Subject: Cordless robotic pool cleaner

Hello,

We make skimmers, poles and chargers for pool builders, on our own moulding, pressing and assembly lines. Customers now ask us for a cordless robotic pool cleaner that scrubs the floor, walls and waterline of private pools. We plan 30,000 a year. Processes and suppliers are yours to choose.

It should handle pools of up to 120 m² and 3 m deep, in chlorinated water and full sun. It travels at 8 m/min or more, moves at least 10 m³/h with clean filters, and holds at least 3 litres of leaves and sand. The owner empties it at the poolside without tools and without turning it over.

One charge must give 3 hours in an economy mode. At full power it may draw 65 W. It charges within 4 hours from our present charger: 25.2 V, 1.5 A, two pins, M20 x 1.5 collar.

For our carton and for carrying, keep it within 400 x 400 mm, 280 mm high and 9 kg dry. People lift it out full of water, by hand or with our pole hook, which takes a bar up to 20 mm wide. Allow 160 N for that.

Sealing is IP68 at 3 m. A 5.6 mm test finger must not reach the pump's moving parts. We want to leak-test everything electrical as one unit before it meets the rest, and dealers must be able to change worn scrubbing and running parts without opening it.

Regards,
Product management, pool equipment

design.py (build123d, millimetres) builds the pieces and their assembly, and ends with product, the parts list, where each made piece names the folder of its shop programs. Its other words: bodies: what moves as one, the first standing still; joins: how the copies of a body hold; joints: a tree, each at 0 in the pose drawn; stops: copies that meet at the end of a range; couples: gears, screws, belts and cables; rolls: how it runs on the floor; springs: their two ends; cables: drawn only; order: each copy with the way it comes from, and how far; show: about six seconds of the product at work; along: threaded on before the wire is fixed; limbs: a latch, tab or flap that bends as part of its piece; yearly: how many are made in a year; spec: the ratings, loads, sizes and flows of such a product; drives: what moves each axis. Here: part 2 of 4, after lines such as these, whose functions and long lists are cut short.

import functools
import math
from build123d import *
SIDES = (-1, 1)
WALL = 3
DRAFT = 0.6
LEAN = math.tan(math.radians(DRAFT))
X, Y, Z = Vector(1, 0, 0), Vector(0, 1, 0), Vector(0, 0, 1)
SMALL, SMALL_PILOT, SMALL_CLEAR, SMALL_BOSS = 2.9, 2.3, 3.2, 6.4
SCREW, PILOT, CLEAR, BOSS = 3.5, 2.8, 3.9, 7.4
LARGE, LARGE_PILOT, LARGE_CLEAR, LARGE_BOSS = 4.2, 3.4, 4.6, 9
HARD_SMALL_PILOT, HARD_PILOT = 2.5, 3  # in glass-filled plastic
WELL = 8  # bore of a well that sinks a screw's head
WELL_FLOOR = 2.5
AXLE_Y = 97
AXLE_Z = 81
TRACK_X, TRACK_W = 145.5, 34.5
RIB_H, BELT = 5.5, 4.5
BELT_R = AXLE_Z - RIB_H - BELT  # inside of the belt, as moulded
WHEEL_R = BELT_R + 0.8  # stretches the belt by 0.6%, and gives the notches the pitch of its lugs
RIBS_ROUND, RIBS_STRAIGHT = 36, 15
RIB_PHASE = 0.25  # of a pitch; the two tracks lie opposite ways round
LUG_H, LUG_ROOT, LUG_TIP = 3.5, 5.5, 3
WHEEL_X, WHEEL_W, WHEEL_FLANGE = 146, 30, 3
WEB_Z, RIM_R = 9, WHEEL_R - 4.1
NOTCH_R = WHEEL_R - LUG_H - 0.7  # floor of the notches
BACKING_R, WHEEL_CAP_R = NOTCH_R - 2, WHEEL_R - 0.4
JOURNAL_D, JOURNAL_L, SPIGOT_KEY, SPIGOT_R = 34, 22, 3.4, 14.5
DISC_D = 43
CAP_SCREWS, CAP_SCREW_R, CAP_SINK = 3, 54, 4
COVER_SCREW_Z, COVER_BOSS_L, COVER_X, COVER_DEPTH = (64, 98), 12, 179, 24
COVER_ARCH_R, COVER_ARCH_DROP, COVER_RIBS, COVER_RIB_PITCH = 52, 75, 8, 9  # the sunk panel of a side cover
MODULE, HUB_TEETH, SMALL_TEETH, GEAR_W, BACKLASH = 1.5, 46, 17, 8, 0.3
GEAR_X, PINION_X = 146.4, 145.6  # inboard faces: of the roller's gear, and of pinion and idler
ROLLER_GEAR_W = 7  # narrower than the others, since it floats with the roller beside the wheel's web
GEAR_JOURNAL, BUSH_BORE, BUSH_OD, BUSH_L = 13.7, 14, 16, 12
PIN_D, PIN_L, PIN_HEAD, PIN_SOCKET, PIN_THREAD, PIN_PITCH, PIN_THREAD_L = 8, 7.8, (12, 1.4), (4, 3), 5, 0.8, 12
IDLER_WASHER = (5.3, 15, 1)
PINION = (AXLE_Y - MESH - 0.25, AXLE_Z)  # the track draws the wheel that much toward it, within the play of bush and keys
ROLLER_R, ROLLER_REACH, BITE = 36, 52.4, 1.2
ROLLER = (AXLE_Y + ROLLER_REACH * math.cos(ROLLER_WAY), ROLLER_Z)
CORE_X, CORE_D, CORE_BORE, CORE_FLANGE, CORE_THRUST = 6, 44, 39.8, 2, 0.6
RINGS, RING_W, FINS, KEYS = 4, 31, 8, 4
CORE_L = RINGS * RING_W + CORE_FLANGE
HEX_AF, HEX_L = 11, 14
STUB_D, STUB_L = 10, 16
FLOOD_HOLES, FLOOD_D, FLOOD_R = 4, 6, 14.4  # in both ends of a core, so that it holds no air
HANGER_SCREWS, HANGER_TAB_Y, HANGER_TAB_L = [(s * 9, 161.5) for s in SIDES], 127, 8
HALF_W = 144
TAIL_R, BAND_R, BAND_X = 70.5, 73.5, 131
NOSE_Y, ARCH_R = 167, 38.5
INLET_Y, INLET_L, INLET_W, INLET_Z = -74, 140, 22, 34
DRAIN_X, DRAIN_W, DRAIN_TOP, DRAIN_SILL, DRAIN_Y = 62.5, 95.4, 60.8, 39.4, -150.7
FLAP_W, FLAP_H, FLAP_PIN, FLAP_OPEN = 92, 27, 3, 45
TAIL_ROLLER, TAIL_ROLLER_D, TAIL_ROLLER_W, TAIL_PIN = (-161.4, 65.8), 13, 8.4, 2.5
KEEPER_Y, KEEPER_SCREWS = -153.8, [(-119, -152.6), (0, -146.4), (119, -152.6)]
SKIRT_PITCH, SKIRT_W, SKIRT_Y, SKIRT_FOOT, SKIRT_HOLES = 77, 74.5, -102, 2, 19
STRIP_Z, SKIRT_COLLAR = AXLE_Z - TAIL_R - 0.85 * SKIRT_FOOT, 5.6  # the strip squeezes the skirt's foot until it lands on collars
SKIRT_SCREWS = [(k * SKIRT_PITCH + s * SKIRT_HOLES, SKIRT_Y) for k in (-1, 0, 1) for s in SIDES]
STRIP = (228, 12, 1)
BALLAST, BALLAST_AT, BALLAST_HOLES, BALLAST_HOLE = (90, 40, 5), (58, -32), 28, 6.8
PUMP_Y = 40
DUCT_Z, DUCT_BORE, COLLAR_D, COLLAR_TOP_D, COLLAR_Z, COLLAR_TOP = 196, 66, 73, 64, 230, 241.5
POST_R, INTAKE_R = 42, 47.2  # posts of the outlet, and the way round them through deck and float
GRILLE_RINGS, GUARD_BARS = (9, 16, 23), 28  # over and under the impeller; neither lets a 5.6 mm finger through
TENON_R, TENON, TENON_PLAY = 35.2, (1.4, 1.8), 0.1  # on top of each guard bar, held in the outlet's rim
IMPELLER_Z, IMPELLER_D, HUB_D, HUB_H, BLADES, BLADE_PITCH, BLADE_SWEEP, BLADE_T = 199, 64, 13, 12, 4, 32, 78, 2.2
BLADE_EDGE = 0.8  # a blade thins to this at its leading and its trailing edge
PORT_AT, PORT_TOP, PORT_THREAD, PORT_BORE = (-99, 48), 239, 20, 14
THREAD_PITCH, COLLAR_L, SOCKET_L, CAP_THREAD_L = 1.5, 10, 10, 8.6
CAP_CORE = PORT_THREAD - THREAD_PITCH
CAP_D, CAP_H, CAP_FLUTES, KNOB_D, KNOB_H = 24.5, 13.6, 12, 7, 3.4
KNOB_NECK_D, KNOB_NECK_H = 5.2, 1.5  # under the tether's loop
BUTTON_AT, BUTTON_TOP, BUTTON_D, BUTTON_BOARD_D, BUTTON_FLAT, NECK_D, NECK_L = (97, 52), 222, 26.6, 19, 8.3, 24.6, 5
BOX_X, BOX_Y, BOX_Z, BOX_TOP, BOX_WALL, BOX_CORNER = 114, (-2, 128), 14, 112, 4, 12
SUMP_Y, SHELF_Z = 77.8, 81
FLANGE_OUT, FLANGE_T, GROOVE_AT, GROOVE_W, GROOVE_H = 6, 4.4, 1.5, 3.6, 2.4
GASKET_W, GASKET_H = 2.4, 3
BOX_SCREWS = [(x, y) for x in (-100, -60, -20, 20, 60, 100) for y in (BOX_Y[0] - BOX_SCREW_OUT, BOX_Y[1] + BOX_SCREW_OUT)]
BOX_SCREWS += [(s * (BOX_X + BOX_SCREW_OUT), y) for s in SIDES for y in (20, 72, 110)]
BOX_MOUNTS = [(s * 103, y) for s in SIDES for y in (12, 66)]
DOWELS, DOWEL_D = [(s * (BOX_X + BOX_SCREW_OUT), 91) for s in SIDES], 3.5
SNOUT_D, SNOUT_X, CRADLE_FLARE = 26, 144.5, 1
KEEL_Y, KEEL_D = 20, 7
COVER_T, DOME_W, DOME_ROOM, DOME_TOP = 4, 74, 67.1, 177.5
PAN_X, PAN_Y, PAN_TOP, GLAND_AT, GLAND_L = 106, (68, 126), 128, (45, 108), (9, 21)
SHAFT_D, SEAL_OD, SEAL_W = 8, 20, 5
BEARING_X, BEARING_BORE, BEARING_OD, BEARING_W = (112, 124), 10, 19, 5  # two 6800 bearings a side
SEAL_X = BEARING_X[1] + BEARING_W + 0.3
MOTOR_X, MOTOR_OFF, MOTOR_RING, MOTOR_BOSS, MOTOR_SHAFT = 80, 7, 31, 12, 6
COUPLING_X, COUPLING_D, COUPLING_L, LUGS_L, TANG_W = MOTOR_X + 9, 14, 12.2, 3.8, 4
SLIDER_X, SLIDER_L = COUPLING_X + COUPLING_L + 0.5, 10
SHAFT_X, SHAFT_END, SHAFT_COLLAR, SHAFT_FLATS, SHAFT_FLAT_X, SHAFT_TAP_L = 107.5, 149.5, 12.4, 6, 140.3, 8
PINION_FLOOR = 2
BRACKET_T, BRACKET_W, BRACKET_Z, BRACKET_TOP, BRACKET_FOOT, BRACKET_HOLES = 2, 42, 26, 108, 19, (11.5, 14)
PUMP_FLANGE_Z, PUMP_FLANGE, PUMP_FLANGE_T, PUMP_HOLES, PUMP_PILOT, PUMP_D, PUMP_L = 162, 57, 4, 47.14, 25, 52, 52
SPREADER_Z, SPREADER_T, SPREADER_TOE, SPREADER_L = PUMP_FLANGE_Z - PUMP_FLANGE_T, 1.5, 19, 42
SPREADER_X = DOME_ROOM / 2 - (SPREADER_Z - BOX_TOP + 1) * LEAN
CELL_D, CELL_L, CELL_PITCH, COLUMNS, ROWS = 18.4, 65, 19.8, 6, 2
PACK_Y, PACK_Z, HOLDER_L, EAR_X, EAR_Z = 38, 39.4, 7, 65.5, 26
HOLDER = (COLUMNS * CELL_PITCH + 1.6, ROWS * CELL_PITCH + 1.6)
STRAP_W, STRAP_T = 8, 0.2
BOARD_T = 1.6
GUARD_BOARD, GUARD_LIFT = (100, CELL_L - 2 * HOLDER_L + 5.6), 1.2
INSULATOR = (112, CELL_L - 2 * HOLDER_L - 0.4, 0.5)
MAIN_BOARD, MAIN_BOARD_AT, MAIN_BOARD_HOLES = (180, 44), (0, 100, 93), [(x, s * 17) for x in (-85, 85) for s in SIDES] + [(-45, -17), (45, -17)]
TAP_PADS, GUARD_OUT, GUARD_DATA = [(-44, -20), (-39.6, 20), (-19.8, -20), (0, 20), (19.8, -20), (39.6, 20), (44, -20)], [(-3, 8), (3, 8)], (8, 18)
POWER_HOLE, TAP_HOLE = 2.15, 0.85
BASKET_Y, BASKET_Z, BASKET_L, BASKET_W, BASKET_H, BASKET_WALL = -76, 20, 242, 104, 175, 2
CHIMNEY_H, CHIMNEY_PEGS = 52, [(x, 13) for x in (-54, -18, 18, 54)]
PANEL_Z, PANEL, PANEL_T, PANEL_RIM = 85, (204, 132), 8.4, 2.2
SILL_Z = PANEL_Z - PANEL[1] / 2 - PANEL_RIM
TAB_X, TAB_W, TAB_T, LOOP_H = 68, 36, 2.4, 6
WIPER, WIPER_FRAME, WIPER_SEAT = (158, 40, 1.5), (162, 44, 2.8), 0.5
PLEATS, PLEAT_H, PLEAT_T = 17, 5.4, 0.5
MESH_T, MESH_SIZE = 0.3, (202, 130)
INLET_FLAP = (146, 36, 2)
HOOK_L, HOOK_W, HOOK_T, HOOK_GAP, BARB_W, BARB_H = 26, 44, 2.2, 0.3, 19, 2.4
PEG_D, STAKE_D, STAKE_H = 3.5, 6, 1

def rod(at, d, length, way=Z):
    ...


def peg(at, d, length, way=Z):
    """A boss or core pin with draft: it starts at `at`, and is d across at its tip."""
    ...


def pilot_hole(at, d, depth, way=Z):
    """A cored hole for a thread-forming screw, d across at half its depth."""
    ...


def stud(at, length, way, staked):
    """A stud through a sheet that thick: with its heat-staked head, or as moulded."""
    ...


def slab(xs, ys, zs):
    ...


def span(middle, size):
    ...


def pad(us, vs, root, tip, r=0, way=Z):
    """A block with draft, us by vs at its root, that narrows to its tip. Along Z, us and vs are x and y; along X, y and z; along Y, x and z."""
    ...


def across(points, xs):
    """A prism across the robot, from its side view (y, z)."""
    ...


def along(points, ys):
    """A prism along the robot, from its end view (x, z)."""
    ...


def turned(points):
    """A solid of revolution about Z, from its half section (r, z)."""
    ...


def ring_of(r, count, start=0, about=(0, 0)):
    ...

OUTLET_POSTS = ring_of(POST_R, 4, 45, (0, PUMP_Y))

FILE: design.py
def make_tail_keeper():
    """The ceiling of both drain pockets; it shuts the cradles of the flaps and of the tail roller."""
    y, z = TAIL_ROLLER
    over = z + TAIL_PIN / 2 + 0.2 - DRAIN_TOP
    with BuildPart() as keeper:
        with BuildSketch():
            with Locations((0, KEEPER_Y)):
                RectangleRounded(2 * KEEPER_SCREWS[2][0] + 9, 13.8, 2)
            with Locations(KEEPER_SCREWS[1]):
                Circle(4.5)
            with Locations((0, y)):
                Rectangle(TAIL_ROLLER_W + 9.6, 15, mode=Mode.SUBTRACT)
            with Locations(KEEPER_SCREWS):
                Circle(SMALL_CLEAR / 2, mode=Mode.SUBTRACT)
        extrude(amount=WELL_FLOOR)
        for s in SIDES:
            add(pad(span(s * DRAIN_X, FLAP_W - 8.6), (DRAIN_Y, DRAIN_Y + 2.4), 0, -6.5))
            xs = span(s * (TAIL_ROLLER_W / 2 + 2.6), 3)
            finger = [(y - 1.2, over), (y + TAIL_PIN / 2 + 0.15, over), (y + TAIL_PIN / 2 + 0.15, over - TAIL_PIN), (y + 8, over - TAIL_PIN), (y + 8, over + 2), (y - 1.2, over + 2)]
            add([pad(xs, (y + 7.5, y + 11.5), 1, over + 2), across(finger, span(sum(xs) / 2, 2.8))])
    return keeper.part


def make_skirt():
    """Two blades on one foot. The origin lies on the chassis's land, between the two screws."""
    drop = AXLE_Z - TAIL_R - 1
    with BuildPart() as skirt:
        add(across([(7, 0), (7, -SKIRT_FOOT), (-6.4, -SKIRT_FOOT), (-8.6, -drop), (-10, -drop), (-8.8, -SKIRT_FOOT), (-10.2, -1.4), (-10.2, 1.5), (-8, 1.1), (-7.6, 0)], span(0, SKIRT_W)))
        add(slab(span(0, 1), (-12, -6), (-drop - 1, -SKIRT_FOOT)), mode=Mode.SUBTRACT)
        add([rod((s * SKIRT_HOLES, 0, 1), SKIRT_COLLAR + 0.2, 5, -Z) for s in SIDES], mode=Mode.SUBTRACT)
    return skirt.part


def make_skirt_strip():
    with BuildPart() as strip:
        with BuildSketch():
            RectangleRounded(STRIP[0], STRIP[1], 2)
            with Locations([(x, 0) for x, _ in SKIRT_SCREWS]):
                Circle(SMALL_CLEAR / 2, mode=Mode.SUBTRACT)
        extrude(amount=STRIP[2])
    return strip.part


def make_ballast():
    with BuildPart() as plate:
        with BuildSketch():
            RectangleRounded(BALLAST[0], BALLAST[1], 5)
            with GridLocations(2 * BALLAST_HOLES, 0, 2, 1):
                Circle(BALLAST_HOLE / 2, mode=Mode.SUBTRACT)
        extrude(amount=BALLAST[2])
    return plate.part


# ---------------------------------------------------------------- Tracks, wheels, gears and roller. Wheels and gears turn about their own Z, which points outboard.


def track_stations():
    """Where the belt's ribs (outside) and lugs (inside) stand, at one pitch along its middle line; each place lies on the belt's inside, with its Y pointing out of the loop."""
    middle, count = BELT_R + BELT / 2, RIBS_STRAIGHT + RIBS_ROUND // 2
    pitch = (2 * AXLE_Y + math.pi * middle) / count
    runs = [(k + RIB_PHASE - RIBS_STRAIGHT / 2) * pitch for k in range(count)]
    half = [Pos(-min(run, AXLE_Y), 0) * Rot(Z=math.degrees(max(run - AXLE_Y, 0) / middle)) * Pos(0, BELT_R) for run in runs]
    return half + [Rot(Z=180) * place for place in half]


def make_track():
    with BuildPart() as rib:
        with BuildSketch():
            Polygon((-2, BELT - 0.3), (2, BELT - 0.3), (1.2, BELT + 1.2), (0.65, BELT + RIB_H), (-0.65, BELT + RIB_H), (-1.2, BELT + 1.2), align=None)
        extrude(amount=TRACK_W / 2, both=True)
        with BuildSketch(Plane.YZ):
            RectangleRounded(2 * (BELT + RIB_H), TRACK_W, 2.5)
        extrude(amount=3, both=True, mode=Mode.INTERSECT)
    with BuildPart() as lug:  # it runs between a wheel's web and its cap
        with BuildSketch(Plane.XY.offset(WHEEL_X + WEB_Z + WALL + 0.4 - TRACK_X - TRACK_W / 2)):
            Polygon((-LUG_ROOT / 2, 0.3), (-LUG_TIP / 2, -LUG_H), (LUG_TIP / 2, -LUG_H), (LUG_ROOT / 2, 0.3), align=None)
        extrude(amount=WHEEL_W - WEB_Z - WALL - 0.8, dir=Z)
    with BuildPart() as track:
        with BuildSketch():
            SlotCenterToCenter(2 * AXLE_Y, 2 * (BELT_R + BELT))
            SlotCenterToCenter(2 * AXLE_Y, 2 * BELT_R, mode=Mode.SUBTRACT)
        extrude(amount=TRACK_W / 2, both=True)
        with Locations(track_stations()):
            add([rib.part, lug.part])
    return track.part


def gear_outline(teeth):
    """Involute teeth at 20 degrees, the first on X."""
    pitch = MODULE * teeth / 2
    base, tip, root = pitch * math.cos(math.radians(20)), pitch + MODULE, pitch - 1.25 * MODULE
    involute = lambda r: math.sqrt(max(r * r / base**2 - 1, 0)) - math.acos(min(base / r, 1))
    half = lambda r: (math.pi * MODULE - BACKLASH) / 4 / pitch + involute(pitch) - involute(r)
    foot = max(base, root)
    edges = []
    for k in range(teeth):
        angle, step = 2 * math.pi * k / teeth, 2 * math.pi / teeth
        at = lambda r, turn: (r * math.cos(angle + turn), r * math.sin(angle + turn))
        for s in SIDES:
            edges.append(Edge.make_three_point_arc(*(at(r, s * half(r)) for r in (foot, pitch, tip))))
            if foot > root:
                edges.append(Edge.make_line(at(root + 0.4, s * half(foot)), at(foot, s * half(foot))))
        edges.append(Edge.make_three_point_arc(at(tip, -half(tip)), at(tip, 0), at(tip, half(tip))))
        low = root + 0.4 if foot > root else root
        edges.append(Edge.make_three_point_arc(at(low, half(foot)), at(root, step / 2), at(low, step - half(foot))))
    return Face(Wire(edges))


@functools.cache
def wheel_body():
    """Notched rim, windowed web and hub."""
    web, hub = WEB_Z + WALL, JOURNAL_L - 2.3
    bore = JOURNAL_D / 2 + 0.15
    with BuildPart() as wheel:
        add(turned([(bore, 0), (bore + 2.8, 0), (bore + 3, WEB_Z), (RIM_R, WEB_Z), (RIM_R + 0.2, 0), (WHEEL_R - 0.05, 0), (WHEEL_R, WHEEL_FLANGE / 2), (WHEEL_R - 0.5, WHEEL_W), (RIM_R + 0.3, WHEEL_W), (RIM_R, web), (bore + 3, web), (bore + 2.9, hub), (bore - hub * LEAN, hub)]))
        notch = Face(Wire.make_polygon([(r, s * w / 2, WHEEL_W) for r, w, s in ((NOTCH_R, LUG_TIP + 0.7, 1), (NOTCH_R, LUG_TIP + 0.7, -1), (WHEEL_R + 1, LUG_ROOT + 1.8, -1), (WHEEL_R + 1, LUG_ROOT + 1.8, 1))]))
        with PolarLocations(0, RIBS_ROUND):
            add(pad((BACKING_R, RIM_R + 1), span(0, LUG_TIP + 4.6), web - 1, WHEEL_W))  # the rim steps in behind each notch
            add(Solid.extrude_taper(notch if notch.normal_at().Z < 0 else -notch, Z * (web - WHEEL_W), DRAFT), mode=Mode.SUBTRACT)
        with PolarLocations(0, 2 * CAP_SCREWS):
            add(pad((bore + 2, BACKING_R + 1), span(0, 2.2), web - 1, hub - 1))
        with BuildSketch(Plane.XY.offset(WEB_Z)):
            with PolarLocations(0, 2 * CAP_SCREWS, 180 / (2 * CAP_SCREWS)):
                SlotArc(Edge.make_circle(CAP_SCREW_R, start_angle=-13, end_angle=13), 16)
        extrude(amount=WALL, mode=Mode.SUBTRACT)
        for x, y in ring_of(CAP_SCREW_R, CAP_SCREWS):
            add(peg((x, y, web - 1), SMALL_BOSS, WHEEL_W - CAP_SINK - web + 1))
            add(pilot_hole((x, y, WHEEL_W - CAP_SINK), SMALL_PILOT, WHEEL_W - CAP_SINK - web, -Z), mode=Mode.SUBTRACT)
    return wheel.part


def make_rear_wheel():
    with BuildPart() as wheel:
        add(wheel_body())
    return wheel.part


def make_drive_wheel():
    with BuildPart() as teeth:
        extrude(gear_outline(HUB_TEETH), GEAR_W, dir=Z)
        add(peg((0, 0, -1), MODULE * HUB_TEETH - 9, GEAR_W + 2), mode=Mode.SUBTRACT)
    with BuildPart() as wheel:
        add(wheel_body())
        with Locations((0, 0, WEB_Z - GEAR_W)):
            add(teeth.part)
    return wheel.part


def make_wheel_bush():
    """The journal of a wheel, keyed to the chassis's cross."""
    r = JOURNAL_D / 2
    with BuildPart() as bush:
        add(turned([(r - 3.6, 0), (r + 3, 0), (r + 3, 1.7), (r, 1.7), (r - 0.2, JOURNAL_L - 0.6), (r - 0.7, JOURNAL_L), (r - 3.85, JOURNAL_L)]))
        with PolarLocations(0, 2, angular_range=180):
            add(pad(span(0, 2 * SPIGOT_R + 0.2), span(0, SPIGOT_KEY + 0.2), 0, JOURNAL_L), mode=Mode.SUBTRACT)
    return bush.part


def make_wheel_disc():
    with BuildPart() as disc:
        add(rod((0, 0, 0), DISC_D, WALL))
        chamfer(faces().sort_by(Axis.Z)[-1].edges(), 1)
        add(rod((0, 0, 0), LARGE_CLEAR, WALL), mode=Mode.SUBTRACT)
    return disc.part


def make_wheel_cap():
    """Covers a wheel, and keeps the track's lugs in their notches."""
    r = WHEEL_CAP_R
    with BuildPart() as cap:
        add(turned([(0, -0.6), (22, -0.6), (26, 0.8), (r - 9, 0.8), (r - 6, 0), (r, 0), (r - 1.6 * LEAN, 1.6), (r - 8, 3.8), (25.6, 3.8), (21.6, 2.4), (0, 2.4)]))
        add(turned([(BACKING_R - 1.7, 0.6), (BACKING_R - 1.6, -2.5), (BACKING_R - 0.2, -2.5), (BACKING_R + 0.1, 0.6)]))  # pilot in the rim
        for x, y in ring_of(CAP_SCREW_R, CAP_SCREWS):
            add(peg((x, y, 2), 10, 2 + CAP_SINK, -Z))
            add([peg((x, y, 4), 6.4, 2 + CAP_SINK, -Z), rod((x, y, 0), SMALL_CLEAR, 6, -Z)], mode=Mode.SUBTRACT)
    return cap.part


def side_cover_plan(high, gap, corner):
    """What lies between the wheels, with a gap to each, up to that height over and under the axles."""
    with BuildSketch() as outline:
        Rectangle(2 * AXLE_Y - 20, 2 * high)
        with Locations((-AXLE_Y, 0), (AXLE_Y, 0)):
            Circle(WHEEL_R + gap, mode=Mode.SUBTRACT)
        fillet([v for v in vertices() if abs(v.Y) > 30], corner)
    return outline.sketch


def make_side_cover():
    """Fills the side between the wheels. Its rim carries both runs of the track, and its face keeps their lugs in. Z points inboard from its face."""
    depth, rail = COVER_X - HALF_W - COVER_BOSS_L, BELT_R - LUG_H - 0.7
    with BuildSketch() as panel:
        add(side_cover_plan(rail - 1, 6, 2.5))
        with Locations((0, -COVER_ARCH_DROP)):
            Circle(COVER_ARCH_R, mode=Mode.INTERSECT)
        with GridLocations(COVER_RIB_PITCH, 0, COVER_RIBS, 1):
            Rectangle(2, 2 * BELT_R, mode=Mode.SUBTRACT)
    with BuildPart() as cover:
        extrude(side_cover_plan(BELT_R - 0.6, 1.3, 3.5), WALL, dir=Z, taper=-1.5)
        extrude(Pos(Z=WALL) * side_cover_plan(rail, 1.9, 4.2), COVER_DEPTH - WALL, dir=Z, taper=DRAFT)
        extrude(Pos(Z=WALL) * side_cover_plan(rail - 2.6, 4.5, 1.6), COVER_DEPTH, dir=Z, taper=-DRAFT, mode=Mode.SUBTRACT)
        extrude(panel.sketch, 0.8, dir=Z, mode=Mode.SUBTRACT)
        for z in COVER_SCREW_Z:
            add(peg((0, z - AXLE_Z, 1), WELL + 3.6, depth - 1))
            add([peg((0, z - AXLE_Z, 0), WELL, depth - WELL_FLOOR), rod((0, z - AXLE_Z, 0), CLEAR, depth)], mode=Mode.SUBTRACT)
    return cover.part


def small_gear(width=GEAR_W):
    """A 17-tooth gear from z = 0, dished from its outboard face."""
    with BuildPart() as gear:
        extrude(gear_outline(SMALL_TEETH), width, dir=Z)
        add(peg((0, 0, width), 16.4, width - 2.4, -Z), mode=Mode.SUBTRACT)
    return gear.part


def make_pinion():
    """Sits on the two flats of the output shaft, which reaches under its teeth, and is screwed to its end."""
    end, seat = SHAFT_FLAT_X + 0.3 - PINION_X, SHAFT_END - PINION_X
    with BuildPart() as pinion:
        add(small_gear())
        add([peg((0, 0, 0), SHAFT_D + 5.4, -end, -Z), peg((0, 0, 0), SHAFT_D + 4.2, seat + PINION_FLOOR)])
        add(rod((0, 0, end), SHAFT_D + 0.1, seat - end) & slab(span(0, SHAFT_FLATS + 0.06), (-9, 9), (end, seat)), mode=Mode.SUBTRACT)
        chamfer(faces().sort_by(Axis.Z)[0].inner_wires()[0].edges(), 0.4)
        add(rod((0, 0, seat), 3.4, PINION_FLOOR), mode=Mode.SUBTRACT)
    return pinion.part


def make_idler_gear():
    """Runs on its pin, between washer and head."""
    low = HALF_W + IDLER_WASHER[2] + 0.2 - PINION_X
    with BuildPart() as idler:
        add(small_gear())
        add(peg((0, 0, low), PIN_D + 4.6, PIN_L - 0.4))
        add(rod((0, 0, low), PIN_D + 0.2, GEAR_W), mode=Mode.SUBTRACT)
    return idler.part


def pin_profile(shank):
    """Half section (r, z) of the idler's pin, with its threaded part that thick; the shoulder is z = 0."""
    neck, r, head, top = (PIN_THREAD - 0.65 * PIN_PITCH) / 2, PIN_D / 2, PIN_HEAD[0] / 2, PIN_L + PIN_HEAD[1]
    tail = [(0, -PIN_THREAD_L), (neck - 0.3, -PIN_THREAD_L), (shank / 2, 0.5 - PIN_THREAD_L), (shank / 2, -PIN_PITCH), (neck, -PIN_PITCH)]
    return [*dict.fromkeys(tail), (neck, 0), (r - 0.2, 0), (r, 0.2), (r, PIN_L), (head, PIN_L), (head, top - 0.4), (head - 0.4, top), (0, top)]


def make_idler_pin():
    """A shoulder screw, clamped in the chassis's wall between two large washers by a lock nut."""
    with BuildPart() as pin:
        add(turned(pin_profile(PIN_THREAD)))
        add(hexagon(PIN_SOCKET[0], PIN_L + PIN_HEAD[1], -PIN_SOCKET[1]), mode=Mode.SUBTRACT)
    return pin.part


def hexagon(flats, z, length, taper=0):
    with BuildPart() as prism:
        with BuildSketch(Plane.XY.offset(z)):
            RegularPolygon(flats / 2, 6, major_radius=False)
        extrude(amount=length, taper=taper)
    return prism.part


def make_roller_gear():
    """Its journal is the roller's outer bearing, and its hexagon drives the core."""
    shoulder = CORE_X + CORE_L - GEAR_X
    r = GEAR_JOURNAL / 2
    with BuildPart() as gear:
        add(small_gear(ROLLER_GEAR_W))
        add(turned([(0, shoulder), (r - 0.5, shoulder), (r - 0.09, shoulder + 0.6), (r + 0.05, -1.1), (9, -1.1), (9, 0), (0, 0)]))
        add(hexagon(HEX_AF, shoulder, -HEX_L, DRAFT))
        add([peg((0, 0, 3), 7.2, 3 - shoulder + HEX_L - WELL_FLOOR, -Z), rod((0, 0, shoulder - HEX_L), CLEAR, 3)], mode=Mode.SUBTRACT)
    return gear.part


def core_keys(more, length):
    return [Rot(Z=k * 360 / KEYS) * slab((CORE_D / 2 - 1, CORE_D / 2 + 1.2 + more), span(0, 3 + 2 * more), (0, length)) for k in range(KEYS)]


def flood_holes(z):
    return [rod((x, y, z - 3), FLOOD_D, 6) for x, y in ring_of(FLOOD_R, FLOOD_HOLES)]


def make_roller_core():
    r, bore, floor = CORE_D / 2, CORE_BORE / 2, CORE_L - HEX_L
    with BuildPart() as core:
        add(turned([(bore, 0), (r, 0), (r, CORE_L - CORE_FLANGE), (r + 2.5, CORE_L - CORE_FLANGE + 0.4), (r + 2.5, CORE_L), (0, CORE_L), (0, CORE_L - 2.5), (bore - CORE_L * LEAN, CORE_L - 2.5)]))
        add(core_keys(0, CORE_L - 1))
        add(peg((0, 0, CORE_L), BUSH_OD + 2, CORE_THRUST) - rod((0, 0, CORE_L), BUSH_BORE, CORE_THRUST))  # thrust ring, which runs on the end of the flanged bush
        add([peg((0, 0, CORE_L - 1), HEX_AF + 5.6, HEX_L + 1.5, -Z), peg((0, 0, floor), BOSS, 13, -Z)])
        add(hexagon(HEX_AF + 0.1, CORE_L, -HEX_L - 0.3, DRAFT), mode=Mode.SUBTRACT)
        add(rod((0, 0, floor), BOSS - 0.6, 1, -Z))  # the land that the gear's end bears on
        add([pilot_hole((0, 0, floor), PILOT, 11.5, -Z), *flood_holes(CORE_L)], mode=Mode.SUBTRACT)
    return core.part


def make_brush_ring():
    root = CORE_D / 2 + 4
    with BuildPart() as ring:  # 40 Shore A, so that the fins bend over and the nose stays down
        with BuildSketch():
            Circle(root)
            with PolarLocations(0, FINS):
                Polygon((root - 1, -0.95), (ROLLER_R, -0.5), (ROLLER_R, 0.5), (root - 1, 0.95), align=None)
            Circle(CORE_D / 2 - 0.5, mode=Mode.SUBTRACT)  # it is stretched onto the core
        extrude(amount=RING_W)
        add(core_keys(0.1, RING_W), mode=Mode.SUBTRACT)
    return ring.part


def make_roller_bush():
    """Closes the core's inner end, and runs on the hanger's stub."""
    bore, r = STUB_D / 2 + 0.15, CORE_BORE / 2
    with BuildPart() as bush:
        add(turned([(bore + 0.12, -1.8), (r + 4.6, -1.8), (r + 4.6, 0), (r + 0.03, 0), (r - 0.06, 8), (r - 0.7, 9), (r - 2, 9), (r - 2.2, 0.4), (bore + 2.5, 0.4), (bore + 2.3, 10), (bore, 10)]))
        add(flood_holes(0), mode=Mode.SUBTRACT)
    return bush.part


def make_roller_hanger():
    """Hangs from the arch between the two rollers, about their axis. A tab locates it; its foot lies ahead of the fins, and is screwed on from below."""
    x, y, tab = HANGER_SCREWS[1][0], HANGER_SCREWS[1][1] - ROLLER[0], span(HANGER_TAB_Y - ROLLER[0], HANGER_TAB_L)
    with BuildPart() as hanger:
        with BuildSketch(Plane.YZ):
            Circle(10)
            Polygon((-9.5, 0), (8, -6), (y + 4.5, ARCH_R - 8), (y + 4.5, ARCH_R), (0, ARCH_R), align=None)
            Polygon((tab[0], ARCH_R), (tab[1], ARCH_R), (tab[1], ARCH_R + 3), (tab[1] - 1, ARCH_R + 4), (tab[0] + 1, ARCH_R + 4), (tab[0], ARCH_R + 3), align=None)
        extrude(amount=WALL / 2, both=True)
        for s in SIDES:
            add(pad((y - 5, y + 4.5), (ARCH_R - WALL - 0.07, ARCH_R + 0.3), 0, s * (x + 4.5), way=X) & slab((-20, 20), (0, 60), (0, ARCH_R)))
            add([peg((0, 0, 0), STUB_D + 3, CORE_X - 2.1, X * s), peg((0, 0, 0), STUB_D, STUB_L, X * s)])
            add([peg((s * STUB_L, 0, 0), 5, STUB_L - 1.2, X * -s), rod((s * x, y, ARCH_R), SMALL_CLEAR, WALL + 1, -Z)], mode=Mode.SUBTRACT)
        chamfer([e for e in edges().filter_by(GeomType.CIRCLE) if abs(e.center().X) > STUB_L - 0.1 and e.radius > 4], 0.6)
    return hanger.part


# ---------------------------------------------------------------- Pump and the fittings on top


def make_outlet():
    """The pump's duct, with the collar that stands above the hood. Duct."""
    r, bore, top = COLLAR_D / 2, DUCT_BORE / 2, COLLAR_TOP_D / 2
    shoulder, crown = COLLAR_Z - DUCT_Z, COLLAR_TOP - DUCT_Z
    with BuildPart() as grille:
        with PolarLocations(0, 4, angular_range=180):
            add(pad(span(0, COLLAR_D), span(0, 2), crown, crown - 7))
        add([turned([(k - 0.9, crown - 7), (k + 0.9, crown - 7), (k + 1, crown), (k - 1, crown)]) for k in GRILLE_RINGS])
        add(turned([(0, shoulder), (r - 1.5, shoulder), (top - 1.5, crown), (0, crown)]), mode=Mode.INTERSECT)
    with BuildPart() as outlet:
        add(turned([(bore + 0.4, 0), (r + 0.5, 0), (r, shoulder), (top + 0.3, crown - 1), (top - 0.9, crown), (top - 2.8, crown), (bore - 0.4, shoulder - 0.6), (bore, 2.5)]))
        add(grille.part)
        with BuildSketch():
            with PolarLocations(POST_R - 2, 4, 45):
                SlotCenterToCenter(4, 9)
            Circle(r, mode=Mode.SUBTRACT)
            with PolarLocations(POST_R, 4, 45):
                Circle(SMALL_CLEAR / 2, mode=Mode.SUBTRACT)
        extrude(amount=WALL)
        with PolarLocations(0, GUARD_BARS):  # pockets that hold the tops of the intake's bars
            add(pad(span(TENON_R, TENON[0] + 2 * TENON_PLAY), span(0, TENON[1] + 2 * TENON_PLAY), 0, 2), mode=Mode.SUBTRACT)
    return outlet.part


def helicoid(r0, r1, start, end, below, above, thinning=0):
    """A band from r0 to r1 that follows the first blade's pitch, between two heights over its middle. Its two faces curve in toward its ends, where it is that much thinner."""
    sections = []
    for k in range(7):
        angle = start + (end - start) * k / 6
        z = HUB_H / 2 - BLADE_PITCH * angle / 360
        less = thinning / 2 * (k / 3 - 1) ** 2
        low, high = z + below + less, z + above - less
        sections.append(Rot(Z=angle) * Wire.make_polygon([(r0, 0, low), (r1, 0, low), (r1, 0, high), (r0, 0, high)]))
    return Solid.make_loft(sections)


def make_impeller():
    """Turns anticlockwise seen from above, and throws the water up. Its blades have a lens section, the same either way up."""
    with BuildPart() as impeller:
        with PolarLocations(0, BLADES):
            add(helicoid(HUB_D / 2 - 1, IMPELLER_D / 2 + 3, -BLADE_SWEEP / 2, BLADE_SWEEP / 2, -BLADE_T / 2, BLADE_T / 2, BLADE_T - BLADE_EDGE))
        add(rod((0, 0, 0), IMPELLER_D, HUB_H), mode=Mode.INTERSECT)
        add(peg((0, 0, 0), HUB_D, HUB_H))
        add(rod((0, 0, 0), 6.1, HUB_H) - slab((2.05, 5), (-5, 5), (0, HUB_H)), mode=Mode.SUBTRACT)
    return impeller.part


def make_charging_cap():
    """M20 x 1.5 inside. The tether's loop turns in the neck of its knob."""
    with BuildPart() as cap:
        add(peg((0, 0, 0), CAP_D - 0.3, CAP_H))
        fillet(faces().sort_by(Axis.Z)[-1].edges(), 1.2)
        add([peg((x, y, CAP_H + 1), 3.2, CAP_H - 1, -Z) for x, y in ring_of(CAP_D / 2 + 0.5, CAP_FLUTES, 15)], mode=Mode.SUBTRACT)
        add(peg((0, 0, CAP_H), KNOB_D, KNOB_H))
        fillet(faces().sort_by(Axis.Z)[-1].edges(), 1.2)
        add(rod((0, 0, CAP_H), KNOB_D + 1, KNOB_NECK_H) - rod((0, 0, CAP_H), KNOB_NECK_D, KNOB_NECK_H), mode=Mode.SUBTRACT)
        add([cap_core(), rod((0, 0, 0), PORT_THREAD, CAP_THREAD_L), peg((0, 0, CAP_H - 3), 2.2, 4.4)], mode=Mode.SUBTRACT)
    return cap.part


def cap_core():
    """The cap's bore before it is tapped."""
    return peg((0, 0, 0), CAP_CORE, CAP_H - 2.4)


def make_cap_gasket():
    with BuildPart() as gasket:
        with BuildSketch():
            Circle(CAP_CORE / 2 + 0.3)
            Circle(PORT_BORE / 2 - 1, mode=Mode.SUBTRACT)
        extrude(amount=2)
    return gasket.part


def make_button_ring():
    """Welded to the shoulder of its tower, it squeezes the boot's bead from 2 to 1.6. The origin lies on the tower's top."""
    with BuildPart() as ring:
        add(peg((0, 0, -NECK_L), NECK_D + 4.4, NECK_L + 3.6))
        fillet(faces().sort_by(Axis.Z)[-1].edges(), 1.2)
        add([peg((0, 0, -NECK_L), NECK_D + 0.1, NECK_L + 1.6), rod((0, 0, 0), 17, 5)], mode=Mode.SUBTRACT)
    return ring.part


def make_button_boot():
    """Its skirt holds the button board down, and its stem stands 0.7 over the switch. The crown gives 0.2 at 3 m depth, and 0.85 under a 10 N finger."""
    r, flange, board = BUTTON_BOARD_D / 2, NECK_D / 2 - 0.4, BOARD_T - NECK_L
    with BuildPart() as boot:
        add(turned([(0, -0.2), (1.5, -0.2), (1.7, 1.4), (6.8, 1.4), (7, board), (r, board), (r, 0), (flange, 0), (flange, 2), (r + 0.6, 2), (r + 0.2, 1.6), (8.2, 1.6), (7.8, 4.6), (6, 5.4), (0, 5.5)]))
    return boot.part


# ---------------------------------------------------------------- Sealed unit


def box_outline(out):
    """The box's rim, or a line that far outside it."""
    with BuildSketch() as outline:
        with Locations((0, sum(BOX_Y) / 2)):
            RectangleRounded(2 * (BOX_X + out), BOX_Y[1] - BOX_Y[0] + 2 * out, BOX_CORNER + out)
    return outline.sketch


def box_body(wall):
    """The stepped tub: a sump for battery and motors, and a shelf over the roller for the main board."""
    xs, top = (wall - BOX_X, BOX_X - wall), BOX_TOP + bool(wall)
    upper = pad(xs, (BOX_Y[0] + wall, BOX_Y[1] - wall), top, BOX_Z + wall, BOX_CORNER - wall)
    lower = pad((-200, 200), (-50, SUMP_Y - wall), SHELF_Z + wall, BOX_Z + wall).fuse(slab((-200, 200), (-50, 200), (SHELF_Z + wall, top)))
    return upper & lower


def bracket_screws():
    return [(s * (MOTOR_X + BRACKET_HOLES[0]), PINION[0] + k * BRACKET_HOLES[1]) for s in SIDES for k in SIDES]


def pack_screws():
    return [(s * EAR_X, PACK_Y + k * (CELL_L - HOLDER_L) / 2) for s in SIDES for k in SIDES]


def board_screws():
    return [(MAIN_BOARD_AT[0] + x, MAIN_BOARD_AT[1] + y) for x, y in MAIN_BOARD_HOLES]

def snout_bore(s):
    """From the inside out: a shoulder, the seat in which two bearings are bonded, and the seat of two lip seals."""
    shoulder, seat, seal = BEARING_OD / 2 - 1.1, BEARING_OD / 2 + 0.06, SEAL_OD / 2
    steps = [(0, BEARING_X[0] - 4), (shoulder, BEARING_X[0] - 4), (shoulder, BEARING_X[0]), (seat, BEARING_X[0]), (seat, SEAL_X - 0.3), (seat + 0.2, SEAL_X), (seal, SEAL_X)]
    mouth = [(seal, SEAL_X + 2 * SEAL_W), (seal + 0.4, SEAL_X + 2 * SEAL_W + 1.2), (seal + 0.5, SNOUT_X), (0, SNOUT_X)]
    return Plane((0, *PINION), z_dir=X * s).location * turned(steps + mouth)


def make_motor_box():
    floor, shelf, flange = BOX_Z + BOX_WALL, SHELF_Z + BOX_WALL, BOX_TOP - FLANGE_T
    keel = [(0, 0.5), (KEEL_D / 2, 0.5), (KEEL_D / 2, -1.4), (KEEL_D / 2 - 1.2, -2.7), (0, -2.7)]
    with BuildPart() as box:
        add(box_body(0))
        extrude(Pos(Z=BOX_TOP) * box_outline(FLANGE_OUT), -FLANGE_T, taper=DRAFT)
        add([peg((x, y, BOX_TOP), BOSS, 14, -Z) for x, y in BOX_SCREWS] + [peg((x, y, BOX_TOP), BOSS, 8, -Z) for x, y in DOWELS])
        add(Pos(0, KEEL_Y, BOX_Z) * turned(keel))  # centres the box across the chassis
        add([pad(span(x, 3), (BOX_Y[0] - 5.5, BOX_Y[0] + 2), flange + 1, BOX_Z + 8) for x in range(-80, 81, 40)])  # ribs against the water's pressure
        add([peg((s * (BOX_X - 2), *PINION), SNOUT_D, SNOUT_X - BOX_X + 2, X * s) for s in SIDES])
        add([box_body(BOX_WALL), peg((0, KEEL_Y, floor), KEEL_D - 3, 2.5, -Z)], mode=Mode.SUBTRACT)
        extrude(Pos(Z=BOX_TOP) * (box_outline(GROOVE_AT + GROOVE_W / 2) - box_outline(GROOVE_AT - GROOVE_W / 2)), -GROOVE_H, mode=Mode.SUBTRACT)
        add([snout_bore(s) for s in SIDES], mode=Mode.SUBTRACT)
        for (x, y), slot in zip(DOWELS, (1, 0.2)):  # the left dowel has a slot
            add(pad(span(x, DOWEL_D + 0.2 + slot), span(y, DOWEL_D + 0.2), BOX_TOP, BOX_TOP - 6, DOWEL_D / 2), mode=Mode.SUBTRACT)
        add([peg((x, y, floor - 1), BOSS, 8) for x, y in BOX_MOUNTS])
        add([pilot_hole((x, y, BOX_Z), HARD_PILOT, 8) for x, y in BOX_MOUNTS], mode=Mode.SUBTRACT)
        for screws, low, high, boss, pilot in ((bracket_screws(), floor, BRACKET_Z, BOSS, HARD_PILOT), (pack_screws(), floor, EAR_Z, SMALL_BOSS, HARD_SMALL_PILOT), (board_screws(), shelf, MAIN_BOARD_AT[2], SMALL_BOSS, HARD_SMALL_PILOT)):
            add([peg((x, y, low - 1), boss, high - low + 1) for x, y in screws])
            add([pilot_hole((x, y, high), pilot, high - low + 0.5, -Z) for x, y in screws], mode=Mode.SUBTRACT)
        add([pilot_hole((x, y, BOX_TOP), HARD_PILOT, 11.5, -Z) for x, y in BOX_SCREWS], mode=Mode.SUBTRACT)
    return box.part


def make_box_gasket():
    with BuildPart() as gasket:
        extrude(box_outline(GROOVE_AT + GASKET_W / 2) - box_outline(GROOVE_AT - GASKET_W / 2), GASKET_H)
        chamfer(edges().group_by(Axis.Z)[0] + edges().group_by(Axis.Z)[-1], 0.5)
    return gasket.part


def tower_bore(at, top, d, seat_d, seat_l):
    """The hollow of a tower that is d across: a seat from above, a ledge, and the way for the lead."""
    return peg((*at, BOX_TOP - 1), d - 5.6, top - seat_l - 2 - BOX_TOP + 1).fuse(rod((*at, BOX_TOP), seat_d - 3, top - BOX_TOP), peg((*at, top), seat_d, seat_l, -Z))


def pump_screws():
    return [(s * PUMP_HOLES / 2, PUMP_Y + k * PUMP_HOLES / 2) for s in SIDES for k in SIDES]


def make_box_cover():
    """Shuts the box. The pump's motor hangs in its dome; charging socket and button stand on its towers."""
    top, seals = BOX_TOP + COVER_T, DOME_TOP - 2 * SEAL_W - 0.5
    port_top, port_d = PORT_TOP - COLLAR_L, PORT_THREAD + 0.6
    with BuildPart() as cover:
        extrude(Pos(Z=BOX_TOP) * box_outline(FLANGE_OUT), COVER_T, taper=DRAFT)
        add([peg((x, y, BOX_TOP), BOSS + 1, COVER_T) for x, y in BOX_SCREWS + DOWELS])
        add([Pos(x, y, BOX_TOP) * turned([(0, 0), (DOWEL_D / 2, 0), (DOWEL_D / 2 - 0.05, -4), (DOWEL_D / 2 - 0.8, -5.2), (0, -5.2)]) for x, y in DOWELS])
        add(pad((-PAN_X, PAN_X), PAN_Y, top - 1, PAN_TOP, 8))  # room for the main board's plugs
        add([pad(span(x, 2.4), (BOX_Y[0] + 2, PAN_Y[0] + 2), top - 1, PAN_TOP - 2) for x in (-70, 70)])
        add(pad(span(0, DOME_W), span(PUMP_Y, DOME_W), top - 1, DOME_TOP, 7))
        add([peg((*PORT_AT, BOX_TOP), port_d, port_top - BOX_TOP), peg((*BUTTON_AT, BOX_TOP), BUTTON_D, BUTTON_TOP - NECK_L - BOX_TOP), peg((*BUTTON_AT, BUTTON_TOP - NECK_L), NECK_D, NECK_L)])
        add([peg((x, y, DOME_TOP - 1), SMALL_BOSS, DUCT_Z - DOME_TOP + 1) for x, y in OUTLET_POSTS])
        with Locations((0, PUMP_Y)), PolarLocations(0, GUARD_BARS):  # bars that guard the duct's intake
            add(pad(span(DUCT_BORE / 2 + 1.7, 3), span(0, 2.6), DOME_TOP - 1, DUCT_Z - 0.3))
            add(pad(span(TENON_R, TENON[0]), span(0, TENON[1]), DUCT_Z - 1, DUCT_Z + 1.7))
        add(pad(span(0, DOME_ROOM), span(PUMP_Y, DOME_ROOM), BOX_TOP - 1, DOME_TOP - BOX_WALL, 4), mode=Mode.SUBTRACT)
        add(pad(span(0, 2 * (PAN_X - BOX_WALL)), (PAN_Y[0] + BOX_WALL, PAN_Y[1] - BOX_WALL), BOX_TOP - 1, PAN_TOP - BOX_WALL, 4.5), mode=Mode.SUBTRACT)
        add([tower_bore(PORT_AT, port_top, port_d, PORT_BORE, SOCKET_L + 0.2), tower_bore(BUTTON_AT, BUTTON_TOP, BUTTON_D, BUTTON_BOARD_D + 0.4, NECK_L)], mode=Mode.SUBTRACT)
        add(slab(span(BUTTON_AT[0], 11), span(BUTTON_AT[1] - BUTTON_FLAT - 1, 1.8), span(BUTTON_TOP - NECK_L, 2 * BOARD_T - 0.4)))  # key for the button board's flat
        add(peg((0, PUMP_Y, DOME_TOP - 1), SEAL_OD + 6.4, DOME_TOP - 1 - seals + 2.5, -Z))
        with Locations((0, PUMP_Y)), PolarLocations(0, 4):  # ribs that centre the motor under the seals
            add(pad((SEAL_OD / 2 + 2, PUMP_PILOT / 2 + 3.5), span(0, 2.4), DOME_TOP - 1, PUMP_FLANGE_Z + 0.3))
        add(peg((0, PUMP_Y, PUMP_FLANGE_Z), PUMP_PILOT + 0.1, seals - 2.5 - PUMP_FLANGE_Z), mode=Mode.SUBTRACT)
        add([peg((x, y, DOME_TOP - 1), BOSS, DOME_TOP - 1 - PUMP_FLANGE_Z, -Z) for x, y in pump_screws()])
        with Locations((0, PUMP_Y, seals)):
            add(turned([(0, -3), (SHAFT_D / 2 + 1, -3), (SHAFT_D / 2 + 1, 0), (SEAL_OD / 2, 0), (SEAL_OD / 2, 2 * SEAL_W - 0.4), (SEAL_OD / 2 + 0.4, 2 * SEAL_W + 0.6), (0, 2 * SEAL_W + 0.6)]), mode=Mode.SUBTRACT)
        add([pilot_hole((x, y, PUMP_FLANGE_Z), HARD_PILOT, 12.6) for x, y in pump_screws()], mode=Mode.SUBTRACT)
        add([pilot_hole((x, y, DUCT_Z), HARD_SMALL_PILOT, 17, -Z) for x, y in OUTLET_POSTS], mode=Mode.SUBTRACT)
        add([rod((x, y, BOX_TOP), CLEAR, COVER_T) for x, y in BOX_SCREWS] + [rod((*GLAND_AT, PAN_TOP), 12.2, BOX_WALL + 1, -Z)], mode=Mode.SUBTRACT)
    return cover.part


def make_heat_spreader():
    """Clamped under the pump motor's flange, which is z = 0. Its leg lies in heat paste on the wall of the dome, which the pool cools."""
    t, x, foot = SPREADER_T, SPREADER_X, SPREADER_X + SPREADER_L * LEAN
    with BuildPart() as spreader:
        with BuildSketch(Plane.XZ):
            Polygon((SPREADER_TOE, 0), (SPREADER_TOE, -t), (x - t + t * LEAN, -t), (foot - t, -SPREADER_L), (foot, -SPREADER_L), (x, 0), align=None)
            fillet(vertices().sort_by_distance((x, 0))[0], 2 * t)
            fillet(vertices().sort_by_distance((x - t, -t))[0], t)
        extrude(amount=PUMP_FLANGE / 2, both=True)
        add([rod((0, 0, 0), PUMP_D + 1, t, -Z), *(rod((PUMP_HOLES / 2, s * PUMP_HOLES / 2, 0), CLEAR, t, -Z) for s in SIDES)], mode=Mode.SUBTRACT)
    return spreader.part


def motor_holes():
    """Four of the gear motor's six threads, from its shaft: across, and toward the gearbox's middle."""
    return [(u, MOTOR_OFF + v) for u, v in ring_of(MOTOR_RING / 2, 6, 30) if abs(u) > 1]


def make_motor_bracket():
    """The origin lies under the motor's shaft, level with the foot's underside; the foot points along X."""
    axis, t = PINION[1] - BRACKET_Z, BRACKET_T
    with BuildPart() as bracket:
        with BuildSketch(Plane.XZ):
            Polygon((0, 0), (BRACKET_FOOT, 0), (BRACKET_FOOT, t), (t, t), (t, BRACKET_TOP - BRACKET_Z), (0, BRACKET_TOP - BRACKET_Z), align=None)
            fillet(vertices().sort_by_distance((0, 0))[0], 2 * t)
            fillet(vertices().sort_by_distance((t, t))[0], t)
        extrude(amount=BRACKET_W / 2, both=True)
        fillet(edges().filter_by(Axis.X).group_by(Axis.Z)[-1] + edges().filter_by(Axis.Z).group_by(Axis.X)[-1], 3)
        add([rod((0, 0, axis), MOTOR_BOSS + 0.3, t, X), *(rod((0, u, axis + v), 3.4, t, X) for u, v in motor_holes())], mode=Mode.SUBTRACT)
        add([rod((BRACKET_HOLES[0], s * BRACKET_HOLES[1], 0), CLEAR, t) for s in SIDES], mode=Mode.SUBTRACT)
    return bracket.part


def make_coupling_hub():
    """Slips onto the flat of the motor's shaft; its two lugs lie along X."""
    with BuildPart() as hub:
        add(rod((0, 0, 0), COUPLING_D, COUPLING_L + LUGS_L))
        add([slab((-9, 9), (s * TANG_W / 2, s * 9), (COUPLING_L, COUPLING_L + LUGS_L)) for s in SIDES], mode=Mode.SUBTRACT)
        add(coupling_bore(0, COUPLING_L + LUGS_L), mode=Mode.SUBTRACT)
    return hub.part


def coupling_bore(z, length):
    return rod((0, 0, z), MOTOR_SHAFT + 0.03, length) - slab((MOTOR_SHAFT / 2 - 0.47, 9), (-9, 9), (z, z + length))


def make_coupling_disc():
    """The slider of an Oldham coupling: it passes the torque and no side load, with the motor up to 0.8 off the shaft's axis."""
    r, lugs, tang = COUPLING_D / 2, COUPLING_X + COUPLING_L + LUGS_L + 0.3 - SLIDER_X, SHAFT_X - 0.3 - SLIDER_X
    with BuildPart() as disc:
        add(turned([(0, 0), (r - 0.06, 0), (r, SLIDER_L / 2), (r - 0.06, SLIDER_L), (0, SLIDER_L)]))
        add([slab((-9, 9), span(0, TANG_W + 0.15), (0, lugs)), slab(span(0, TANG_W + 0.15), (-9, 9), (tang, SLIDER_L))], mode=Mode.SUBTRACT)
        chamfer([e for e in edges().filter_by(GeomType.LINE) if min(e.center().Z, SLIDER_L - e.center().Z) < 0.01], 0.5)
    return disc.part


def output_profile():
    """Half section (r, z) of the output shaft, from its tang: a bearing seat on each side of the collar, then the thinner track of the seals."""
    seat, collar, track = BEARING_BORE / 2, SHAFT_COLLAR / 2, SHAFT_D / 2
    first, second, end = BEARING_X[0] + BEARING_W - SHAFT_X, BEARING_X[1] - SHAFT_X, SHAFT_END - SHAFT_X
    step = second + BEARING_W
    return [(seat - 0.5, 0), (seat, 0.5), (seat, first), (collar, first), (collar, second), (seat, second), (seat, step - 0.5), (seat - 0.5, step), (track, step), (track, end - 1.9), (track - 0.7, end)]


def make_output_shaft():
    """Carries the pinion on two flats, and its tooth load on two bearings; the coupling drives its tang."""
    end = SHAFT_END - SHAFT_X
    with BuildPart() as shaft:
        add(turned([(0, 0), *output_profile(), (1.5, end), (1.5, end - SHAFT_TAP_L), (1.25, end - SHAFT_TAP_L), (1.25, end - SHAFT_TAP_L - 2), (0, end - SHAFT_TAP_L - 2.45)]))
        for s in SIDES:
            add(slab((s * TANG_W / 2, s * 9), (-9, 9), (0, BEARING_X[0] - SHAFT_X)), mode=Mode.SUBTRACT)
            add(slab((s * SHAFT_FLATS / 2, s * 9), (-9, 9), (SHAFT_FLAT_X - SHAFT_X, end)), mode=Mode.SUBTRACT)
    return shaft.part


def cell_grid():
    return [((i - (COLUMNS - 1) / 2) * CELL_PITCH, (j - (ROWS - 1) / 2) * CELL_PITCH) for i in range(COLUMNS) for j in range(ROWS)]


def make_cell_holder():
    """Takes one end of the twelve cells, from z = 0 inward; its Y points up. The slot holds the protection board."""
    top, ear = HOLDER[1] / 2, EAR_Z - PACK_Z
    corners = [((i - COLUMNS / 2) * CELL_PITCH, (j - ROWS / 2) * CELL_PITCH) for i in range(COLUMNS + 1) for j in range(ROWS + 1)]
    with BuildPart() as holder:
        add(pad(span(0, HOLDER[0] + 0.2), span(0, HOLDER[1] + 0.2), 0, HOLDER_L, 7))
        add([pad(span(k * CELL_PITCH / 2, 4.2), (top - 0.6, top + GUARD_LIFT + 2.9), 0, HOLDER_L) for k in (-5, -1, 1, 5)])
        add([pad((s * (HOLDER[0] / 2 - 1), s * (EAR_X + 4.5)), (ear, ear + WALL + 0.15), 0, HOLDER_L) for s in SIDES])
        add([peg((x, y, HOLDER_L), CELL_D + 0.15, HOLDER_L, -Z) for x, y in cell_grid()], mode=Mode.SUBTRACT)
        with BuildSketch():
            with Locations(corners):
                RectangleRounded(CELL_PITCH - STRAP_W - 1.4, CELL_PITCH - STRAP_W - 1.4, 1)
            RectangleRounded(HOLDER[0] + 0.2, HOLDER[1] + 0.2, 7, mode=Mode.INTERSECT)
        extrude(amount=-1.2)
        add([peg((x, y, -1.2), 4.6, HOLDER_L + 1.2) for x, y in corners if abs(x) < HOLDER[0] / 2 - 5 and abs(y) < 1], mode=Mode.SUBTRACT)
        add([peg((x, math.copysign(top - 3.1, y), HOLDER_L), 4.1, HOLDER_L - 1, -Z) for x, y in corners if abs(x) < HOLDER[0] / 2 - 5 and abs(y) > 1], mode=Mode.SUBTRACT)
        add([peg((s * (HOLDER[0] / 2 - 3.1), 0, HOLDER_L), 4.1, HOLDER_L - 1, -Z) for s in SIDES], mode=Mode.SUBTRACT)
        add(pad(span(0, GUARD_BOARD[0] + 0.4), (top + GUARD_LIFT - 0.08, top + GUARD_LIFT + BOARD_T + 0.1), HOLDER_L, HOLDER_L - 3), mode=Mode.SUBTRACT)
        for s in SIDES:
            add([rod((s * EAR_X, ear - 1, HOLDER_L / 2), SMALL_CLEAR, 6, Y), slab(span(s * EAR_X, SMALL_CLEAR), (ear - 1, ear + 5), (HOLDER_L / 2, HOLDER_L))], mode=Mode.SUBTRACT)
    return holder.part


def make_pack_insulator():
    """Self-adhesive film between the cells and the solder joints of the protection board."""
    with BuildPart() as sheet:
        with BuildSketch():
            RectangleRounded(INSULATOR[0], INSULATOR[1], 2)
        extrude(amount=INSULATOR[2])
    return sheet.part


def strap(columns):
    """A welded strap over one or two columns of cells."""
    with BuildPart() as strip:
        with BuildSketch():
            RectangleRounded((columns - 1) * CELL_PITCH + STRAP_W, CELL_PITCH + STRAP_W, 1)
            if columns > 1:
                RectangleRounded(CELL_PITCH - STRAP_W, CELL_PITCH - STRAP_W, 1, mode=Mode.SUBTRACT)
        extrude(amount=STRAP_T)
    return strip.part


def make_link_strap():
    return strap(2)


def make_end_strap():
    return strap(1)


def make_main_board():
    with BuildPart() as board:
        with BuildSketch():
            RectangleRounded(*MAIN_BOARD, 2)
            with Locations(MAIN_BOARD_HOLES):
                Circle(SMALL_CLEAR / 2, mode=Mode.SUBTRACT)
        extrude(amount=BOARD_T)
    return board.part


def make_protection_board():
    with BuildPart() as board:
        with BuildSketch():
            RectangleRounded(*GUARD_BOARD, 1)
            with Locations([TAP_PADS[0], TAP_PADS[-1], *GUARD_OUT]):
                Circle(POWER_HOLE / 2, mode=Mode.SUBTRACT)
            with Locations(TAP_PADS[1:-1]):
                Circle(TAP_HOLE / 2, mode=Mode.SUBTRACT)
        extrude(amount=BOARD_T)
    return board.part


def make_button_board():
    with BuildPart() as board:
        with BuildSketch():
            Circle(BUTTON_BOARD_D / 2)
            with Locations((0, -BUTTON_FLAT - 2)):
                Rectangle(BUTTON_BOARD_D, 4, mode=Mode.SUBTRACT)
        extrude(amount=BOARD_T)
    return board.part


# ---------------------------------------------------------------- Filter basket. Its origin lies in the middle of its underside.


def basket_body(wall):
    return pad(span(0, BASKET_L - 2 * wall), span(0, BASKET_W - 2 * wall), BASKET_H + bool(wall), wall, 12 - wall)


def chimney(wall):
    """The inlet's chimney, which slips over that of the chassis; with a wall, its inside."""
    return pad(span(0, INLET_L + 9.9 - 2 * wall), span(INLET_Y - BASKET_Y, INLET_W + 9.9 - 2 * wall), -bool(wall), CHIMNEY_H - wall, 7 - wall)


def basket_windows():
    """Four by two windows in each long side, as (x span, z span)."""
    return [(span((i - 1.5) * 50, 45), span(PANEL_Z + j * 32, 59)) for i in range(4) for j in SIDES]


def basket_rim():
    """Notched for the cover's hooks and for the upper tabs of the fine filters."""
    with BuildPart() as rim:
        add(pad(span(0, BASKET_L + 4), span(0, BASKET_W + 2 * TAB_T), BASKET_H, BASKET_H - 2.5, 13))
        add(slab((-200, 200), span(0, HOOK_W + 1), (0, BASKET_H)), mode=Mode.SUBTRACT)
        add([slab(span(s * TAB_X, TAB_W + 0.8), (-100, 100), (0, BASKET_H)) for s in SIDES], mode=Mode.SUBTRACT)
    return rim.part


def make_basket(staked=True):
    side, inlet = BASKET_W / 2, INLET_Y - BASKET_Y
    barb = [(-1, 0), (0, 0), (BARB_H, 1 - HOOK_L), (BARB_H, -HOOK_L), (-1, -HOOK_L)]
    with BuildPart() as room:
        add(basket_body(BASKET_WALL))
        fillet(faces().sort_by(Axis.Z)[0].edges(), 6)
    with BuildPart() as basket:
        add(basket_body(0))
        fillet(faces().sort_by(Axis.Z)[0].edges(), 8)
        add(slab(span(0, PANEL[0] + 16), span(0, BASKET_W), (SILL_Z, BASKET_H)))  # flat seats of the fine filters
        add(basket_rim())
        for s in SIDES:
            add(along([(s * (BASKET_L / 2 + x), BASKET_H + z) for x, z in barb], span(0, BARB_W)))  # ramp and catch for a hook of the cover
            for x in (-TAB_X, TAB_X):  # loops for the lower tabs of a fine filter
                add(pad(span(x, TAB_W + 5), (s * (side - 2.5), s * (side + TAB_T + 2.1)), SILL_Z, SILL_Z - LOOP_H))
                add(pad(span(x, TAB_W + 0.9), (s * (side - 0.07), s * (side + TAB_T + 0.15)), SILL_Z - LOOP_H, SILL_Z), mode=Mode.SUBTRACT)
        add(room.part, mode=Mode.SUBTRACT)
        add(chimney(0))
        add(chimney(BASKET_WALL), mode=Mode.SUBTRACT)
        chamfer(faces().sort_by(Axis.Z)[0].inner_wires()[0].edges(), 1.2)
        add(pad(span(0, INLET_L - 4), span(inlet - 2, INLET_W - 3), CHIMNEY_H - 3, CHIMNEY_H + 1, 3), mode=Mode.SUBTRACT)
        add([stud((x, inlet + y, CHIMNEY_H), INLET_FLAP[2], Z, staked) for x, y in CHIMNEY_PEGS])
        add(pad(span(0, WIPER_FRAME[0] + 0.3), span(inlet, WIPER_FRAME[1] + 0.3), 0, WIPER_SEAT, 10), mode=Mode.SUBTRACT)  # seat of the inlet's seal and its frame
        for s in SIDES:
            add(slab(span(0, MESH_SIZE[0] + 0.4), (s * (side - MESH_T), s * side), span(PANEL_Z, MESH_SIZE[1] + 0.4)), mode=Mode.SUBTRACT)  # the mesh lies flush
            add([pad(xs, zs, s * (side + 1), s * (side - 5), 3, Y) for xs, zs in basket_windows()], mode=Mode.SUBTRACT)
    return basket.part


def make_inlet_flap():
    """Lifts with the flow, and keeps the dirt in when the pump stops."""
    with BuildPart() as flap:
        with BuildSketch():
            RectangleRounded(INLET_FLAP[0], INLET_FLAP[1], 3)
            with Locations(CHIMNEY_PEGS):
                Circle(PEG_D / 2 + 0.08, mode=Mode.SUBTRACT)
        extrude(amount=INLET_FLAP[2])
    return flap.part


def make_inlet_seal():
    """Under the basket: its lip is stretched over the chimney of the chassis, so that no dirty water passes between the two."""
    with BuildPart() as seal:
        with BuildSketch():
            RectangleRounded(WIPER[0], WIPER[1], 8)
            RectangleRounded(*wiper_opening(), 5.5, mode=Mode.SUBTRACT)
        extrude(amount=WIPER[2])
    return seal.part


def wiper_opening():
    return INLET_L + 4.4, INLET_W + 4.4


def make_seal_frame():
    """Welded into its seat under the basket, which is z = 0. It squeezes the inlet's seal all round, by a fifth."""
    with BuildPart() as frame:
        add(pad(span(0, WIPER_FRAME[0]), span(0, WIPER_FRAME[1]), 0, -WIPER_FRAME[2], 10))
        add(pad(span(0, WIPER[0] + 0.3), span(0, WIPER[1] + 0.3), 0, -0.8 * WIPER[2], 8), mode=Mode.SUBTRACT)
        add(pad(*(span(0, size + 4.4) for size in wiper_opening()), 0, -WIPER_FRAME[2], 7.5), mode=Mode.SUBTRACT)
    return frame.part


def make_side_mesh():
    with BuildPart() as sheet:
        with BuildSketch():
            RectangleRounded(*MESH_SIZE, 2)
        extrude(amount=MESH_T)
    return sheet.part


def make_fine_filter_frame():
    """Lies on the basket's side, which is z = 0. Its lower tabs click down into the loops there, and the cover's lip holds the upper ones;
    with the cover off it is pushed up and out by hand. The flow presses the pleats against its bars, whose ribs lie in every second fold."""
    ribs = [k * 2 * PANEL[0] / PLEATS for k in range(-3, 4)]
    edge, top = PANEL[1] / 2 + PANEL_RIM, BASKET_H - PANEL_Z - 0.2
    catch = -edge - LOOP_H
    with BuildPart() as frame:
        add(pad(span(0, PANEL[0] + 2 * PANEL_RIM), span(0, 2 * edge), 0, PANEL_T, 2.5))
        for x in (-TAB_X, TAB_X):
            add(across([(catch - 3.6, 0), (top, 0), (top, TAB_T), (catch - 2, TAB_T), (catch - 3.6, TAB_T - 1)], span(x, TAB_W)))
            add(across([(catch - 2, TAB_T), (catch - 0.1, TAB_T), (catch - 0.4, TAB_T + 0.7), (catch - 0.8, TAB_T + 0.7)], span(x, 10)))  # barb
            add([across([(edge - 1, TAB_T), (top - 6, TAB_T), (edge - 1, PANEL_T)], span(u, 2)) for u in span(x, TAB_W - 2)])
        add(pad(span(0, PANEL[0] + 0.3), span(0, PANEL[1] + 0.3), 0, PANEL_T - 1.8), mode=Mode.SUBTRACT)
        with BuildSketch(Plane.XY.offset(PANEL_T)):
            RectangleRounded(PANEL[0] - 6, PANEL[1] - 6, 3)
            Rectangle(PANEL[0], 4, mode=Mode.SUBTRACT)
            with Locations([(x, 0) for x in ribs]):
                Rectangle(4, PANEL[1], mode=Mode.SUBTRACT)
        extrude(amount=-2, mode=Mode.SUBTRACT)
        add([pad(span(x, 1.7), span(0, PANEL[1] + 2), PANEL_T - 1, 2) for x in ribs])
    return frame.part


def pleat_line():
    return [(PANEL[0] * (k / (2 * PLEATS) - 0.5), PLEAT_H * (1 - k % 2)) for k in range(2 * PLEATS + 1)]


def make_fine_filter_pleats():
    """10 um polyester fleece."""
    rise = PLEAT_T * math.hypot(1, PLEAT_H * 2 * PLEATS / PANEL[0])
    with BuildPart() as pleats:
        add(along(pleat_line() + [(x, z + rise) for x, z in reversed(pleat_line())], span(0, PANEL[1])))
    return pleats.part


def hook_window(s):
    """The opening between the two legs of a hook, down to the bar that catches under the basket's barb."""
    return pad((s * (BASKET_L / 2 - 0.3), s * (BASKET_L / 2 + 8)), span(0, BARB_W + 1.6), BASKET_WALL, -HOOK_L - 0.1)
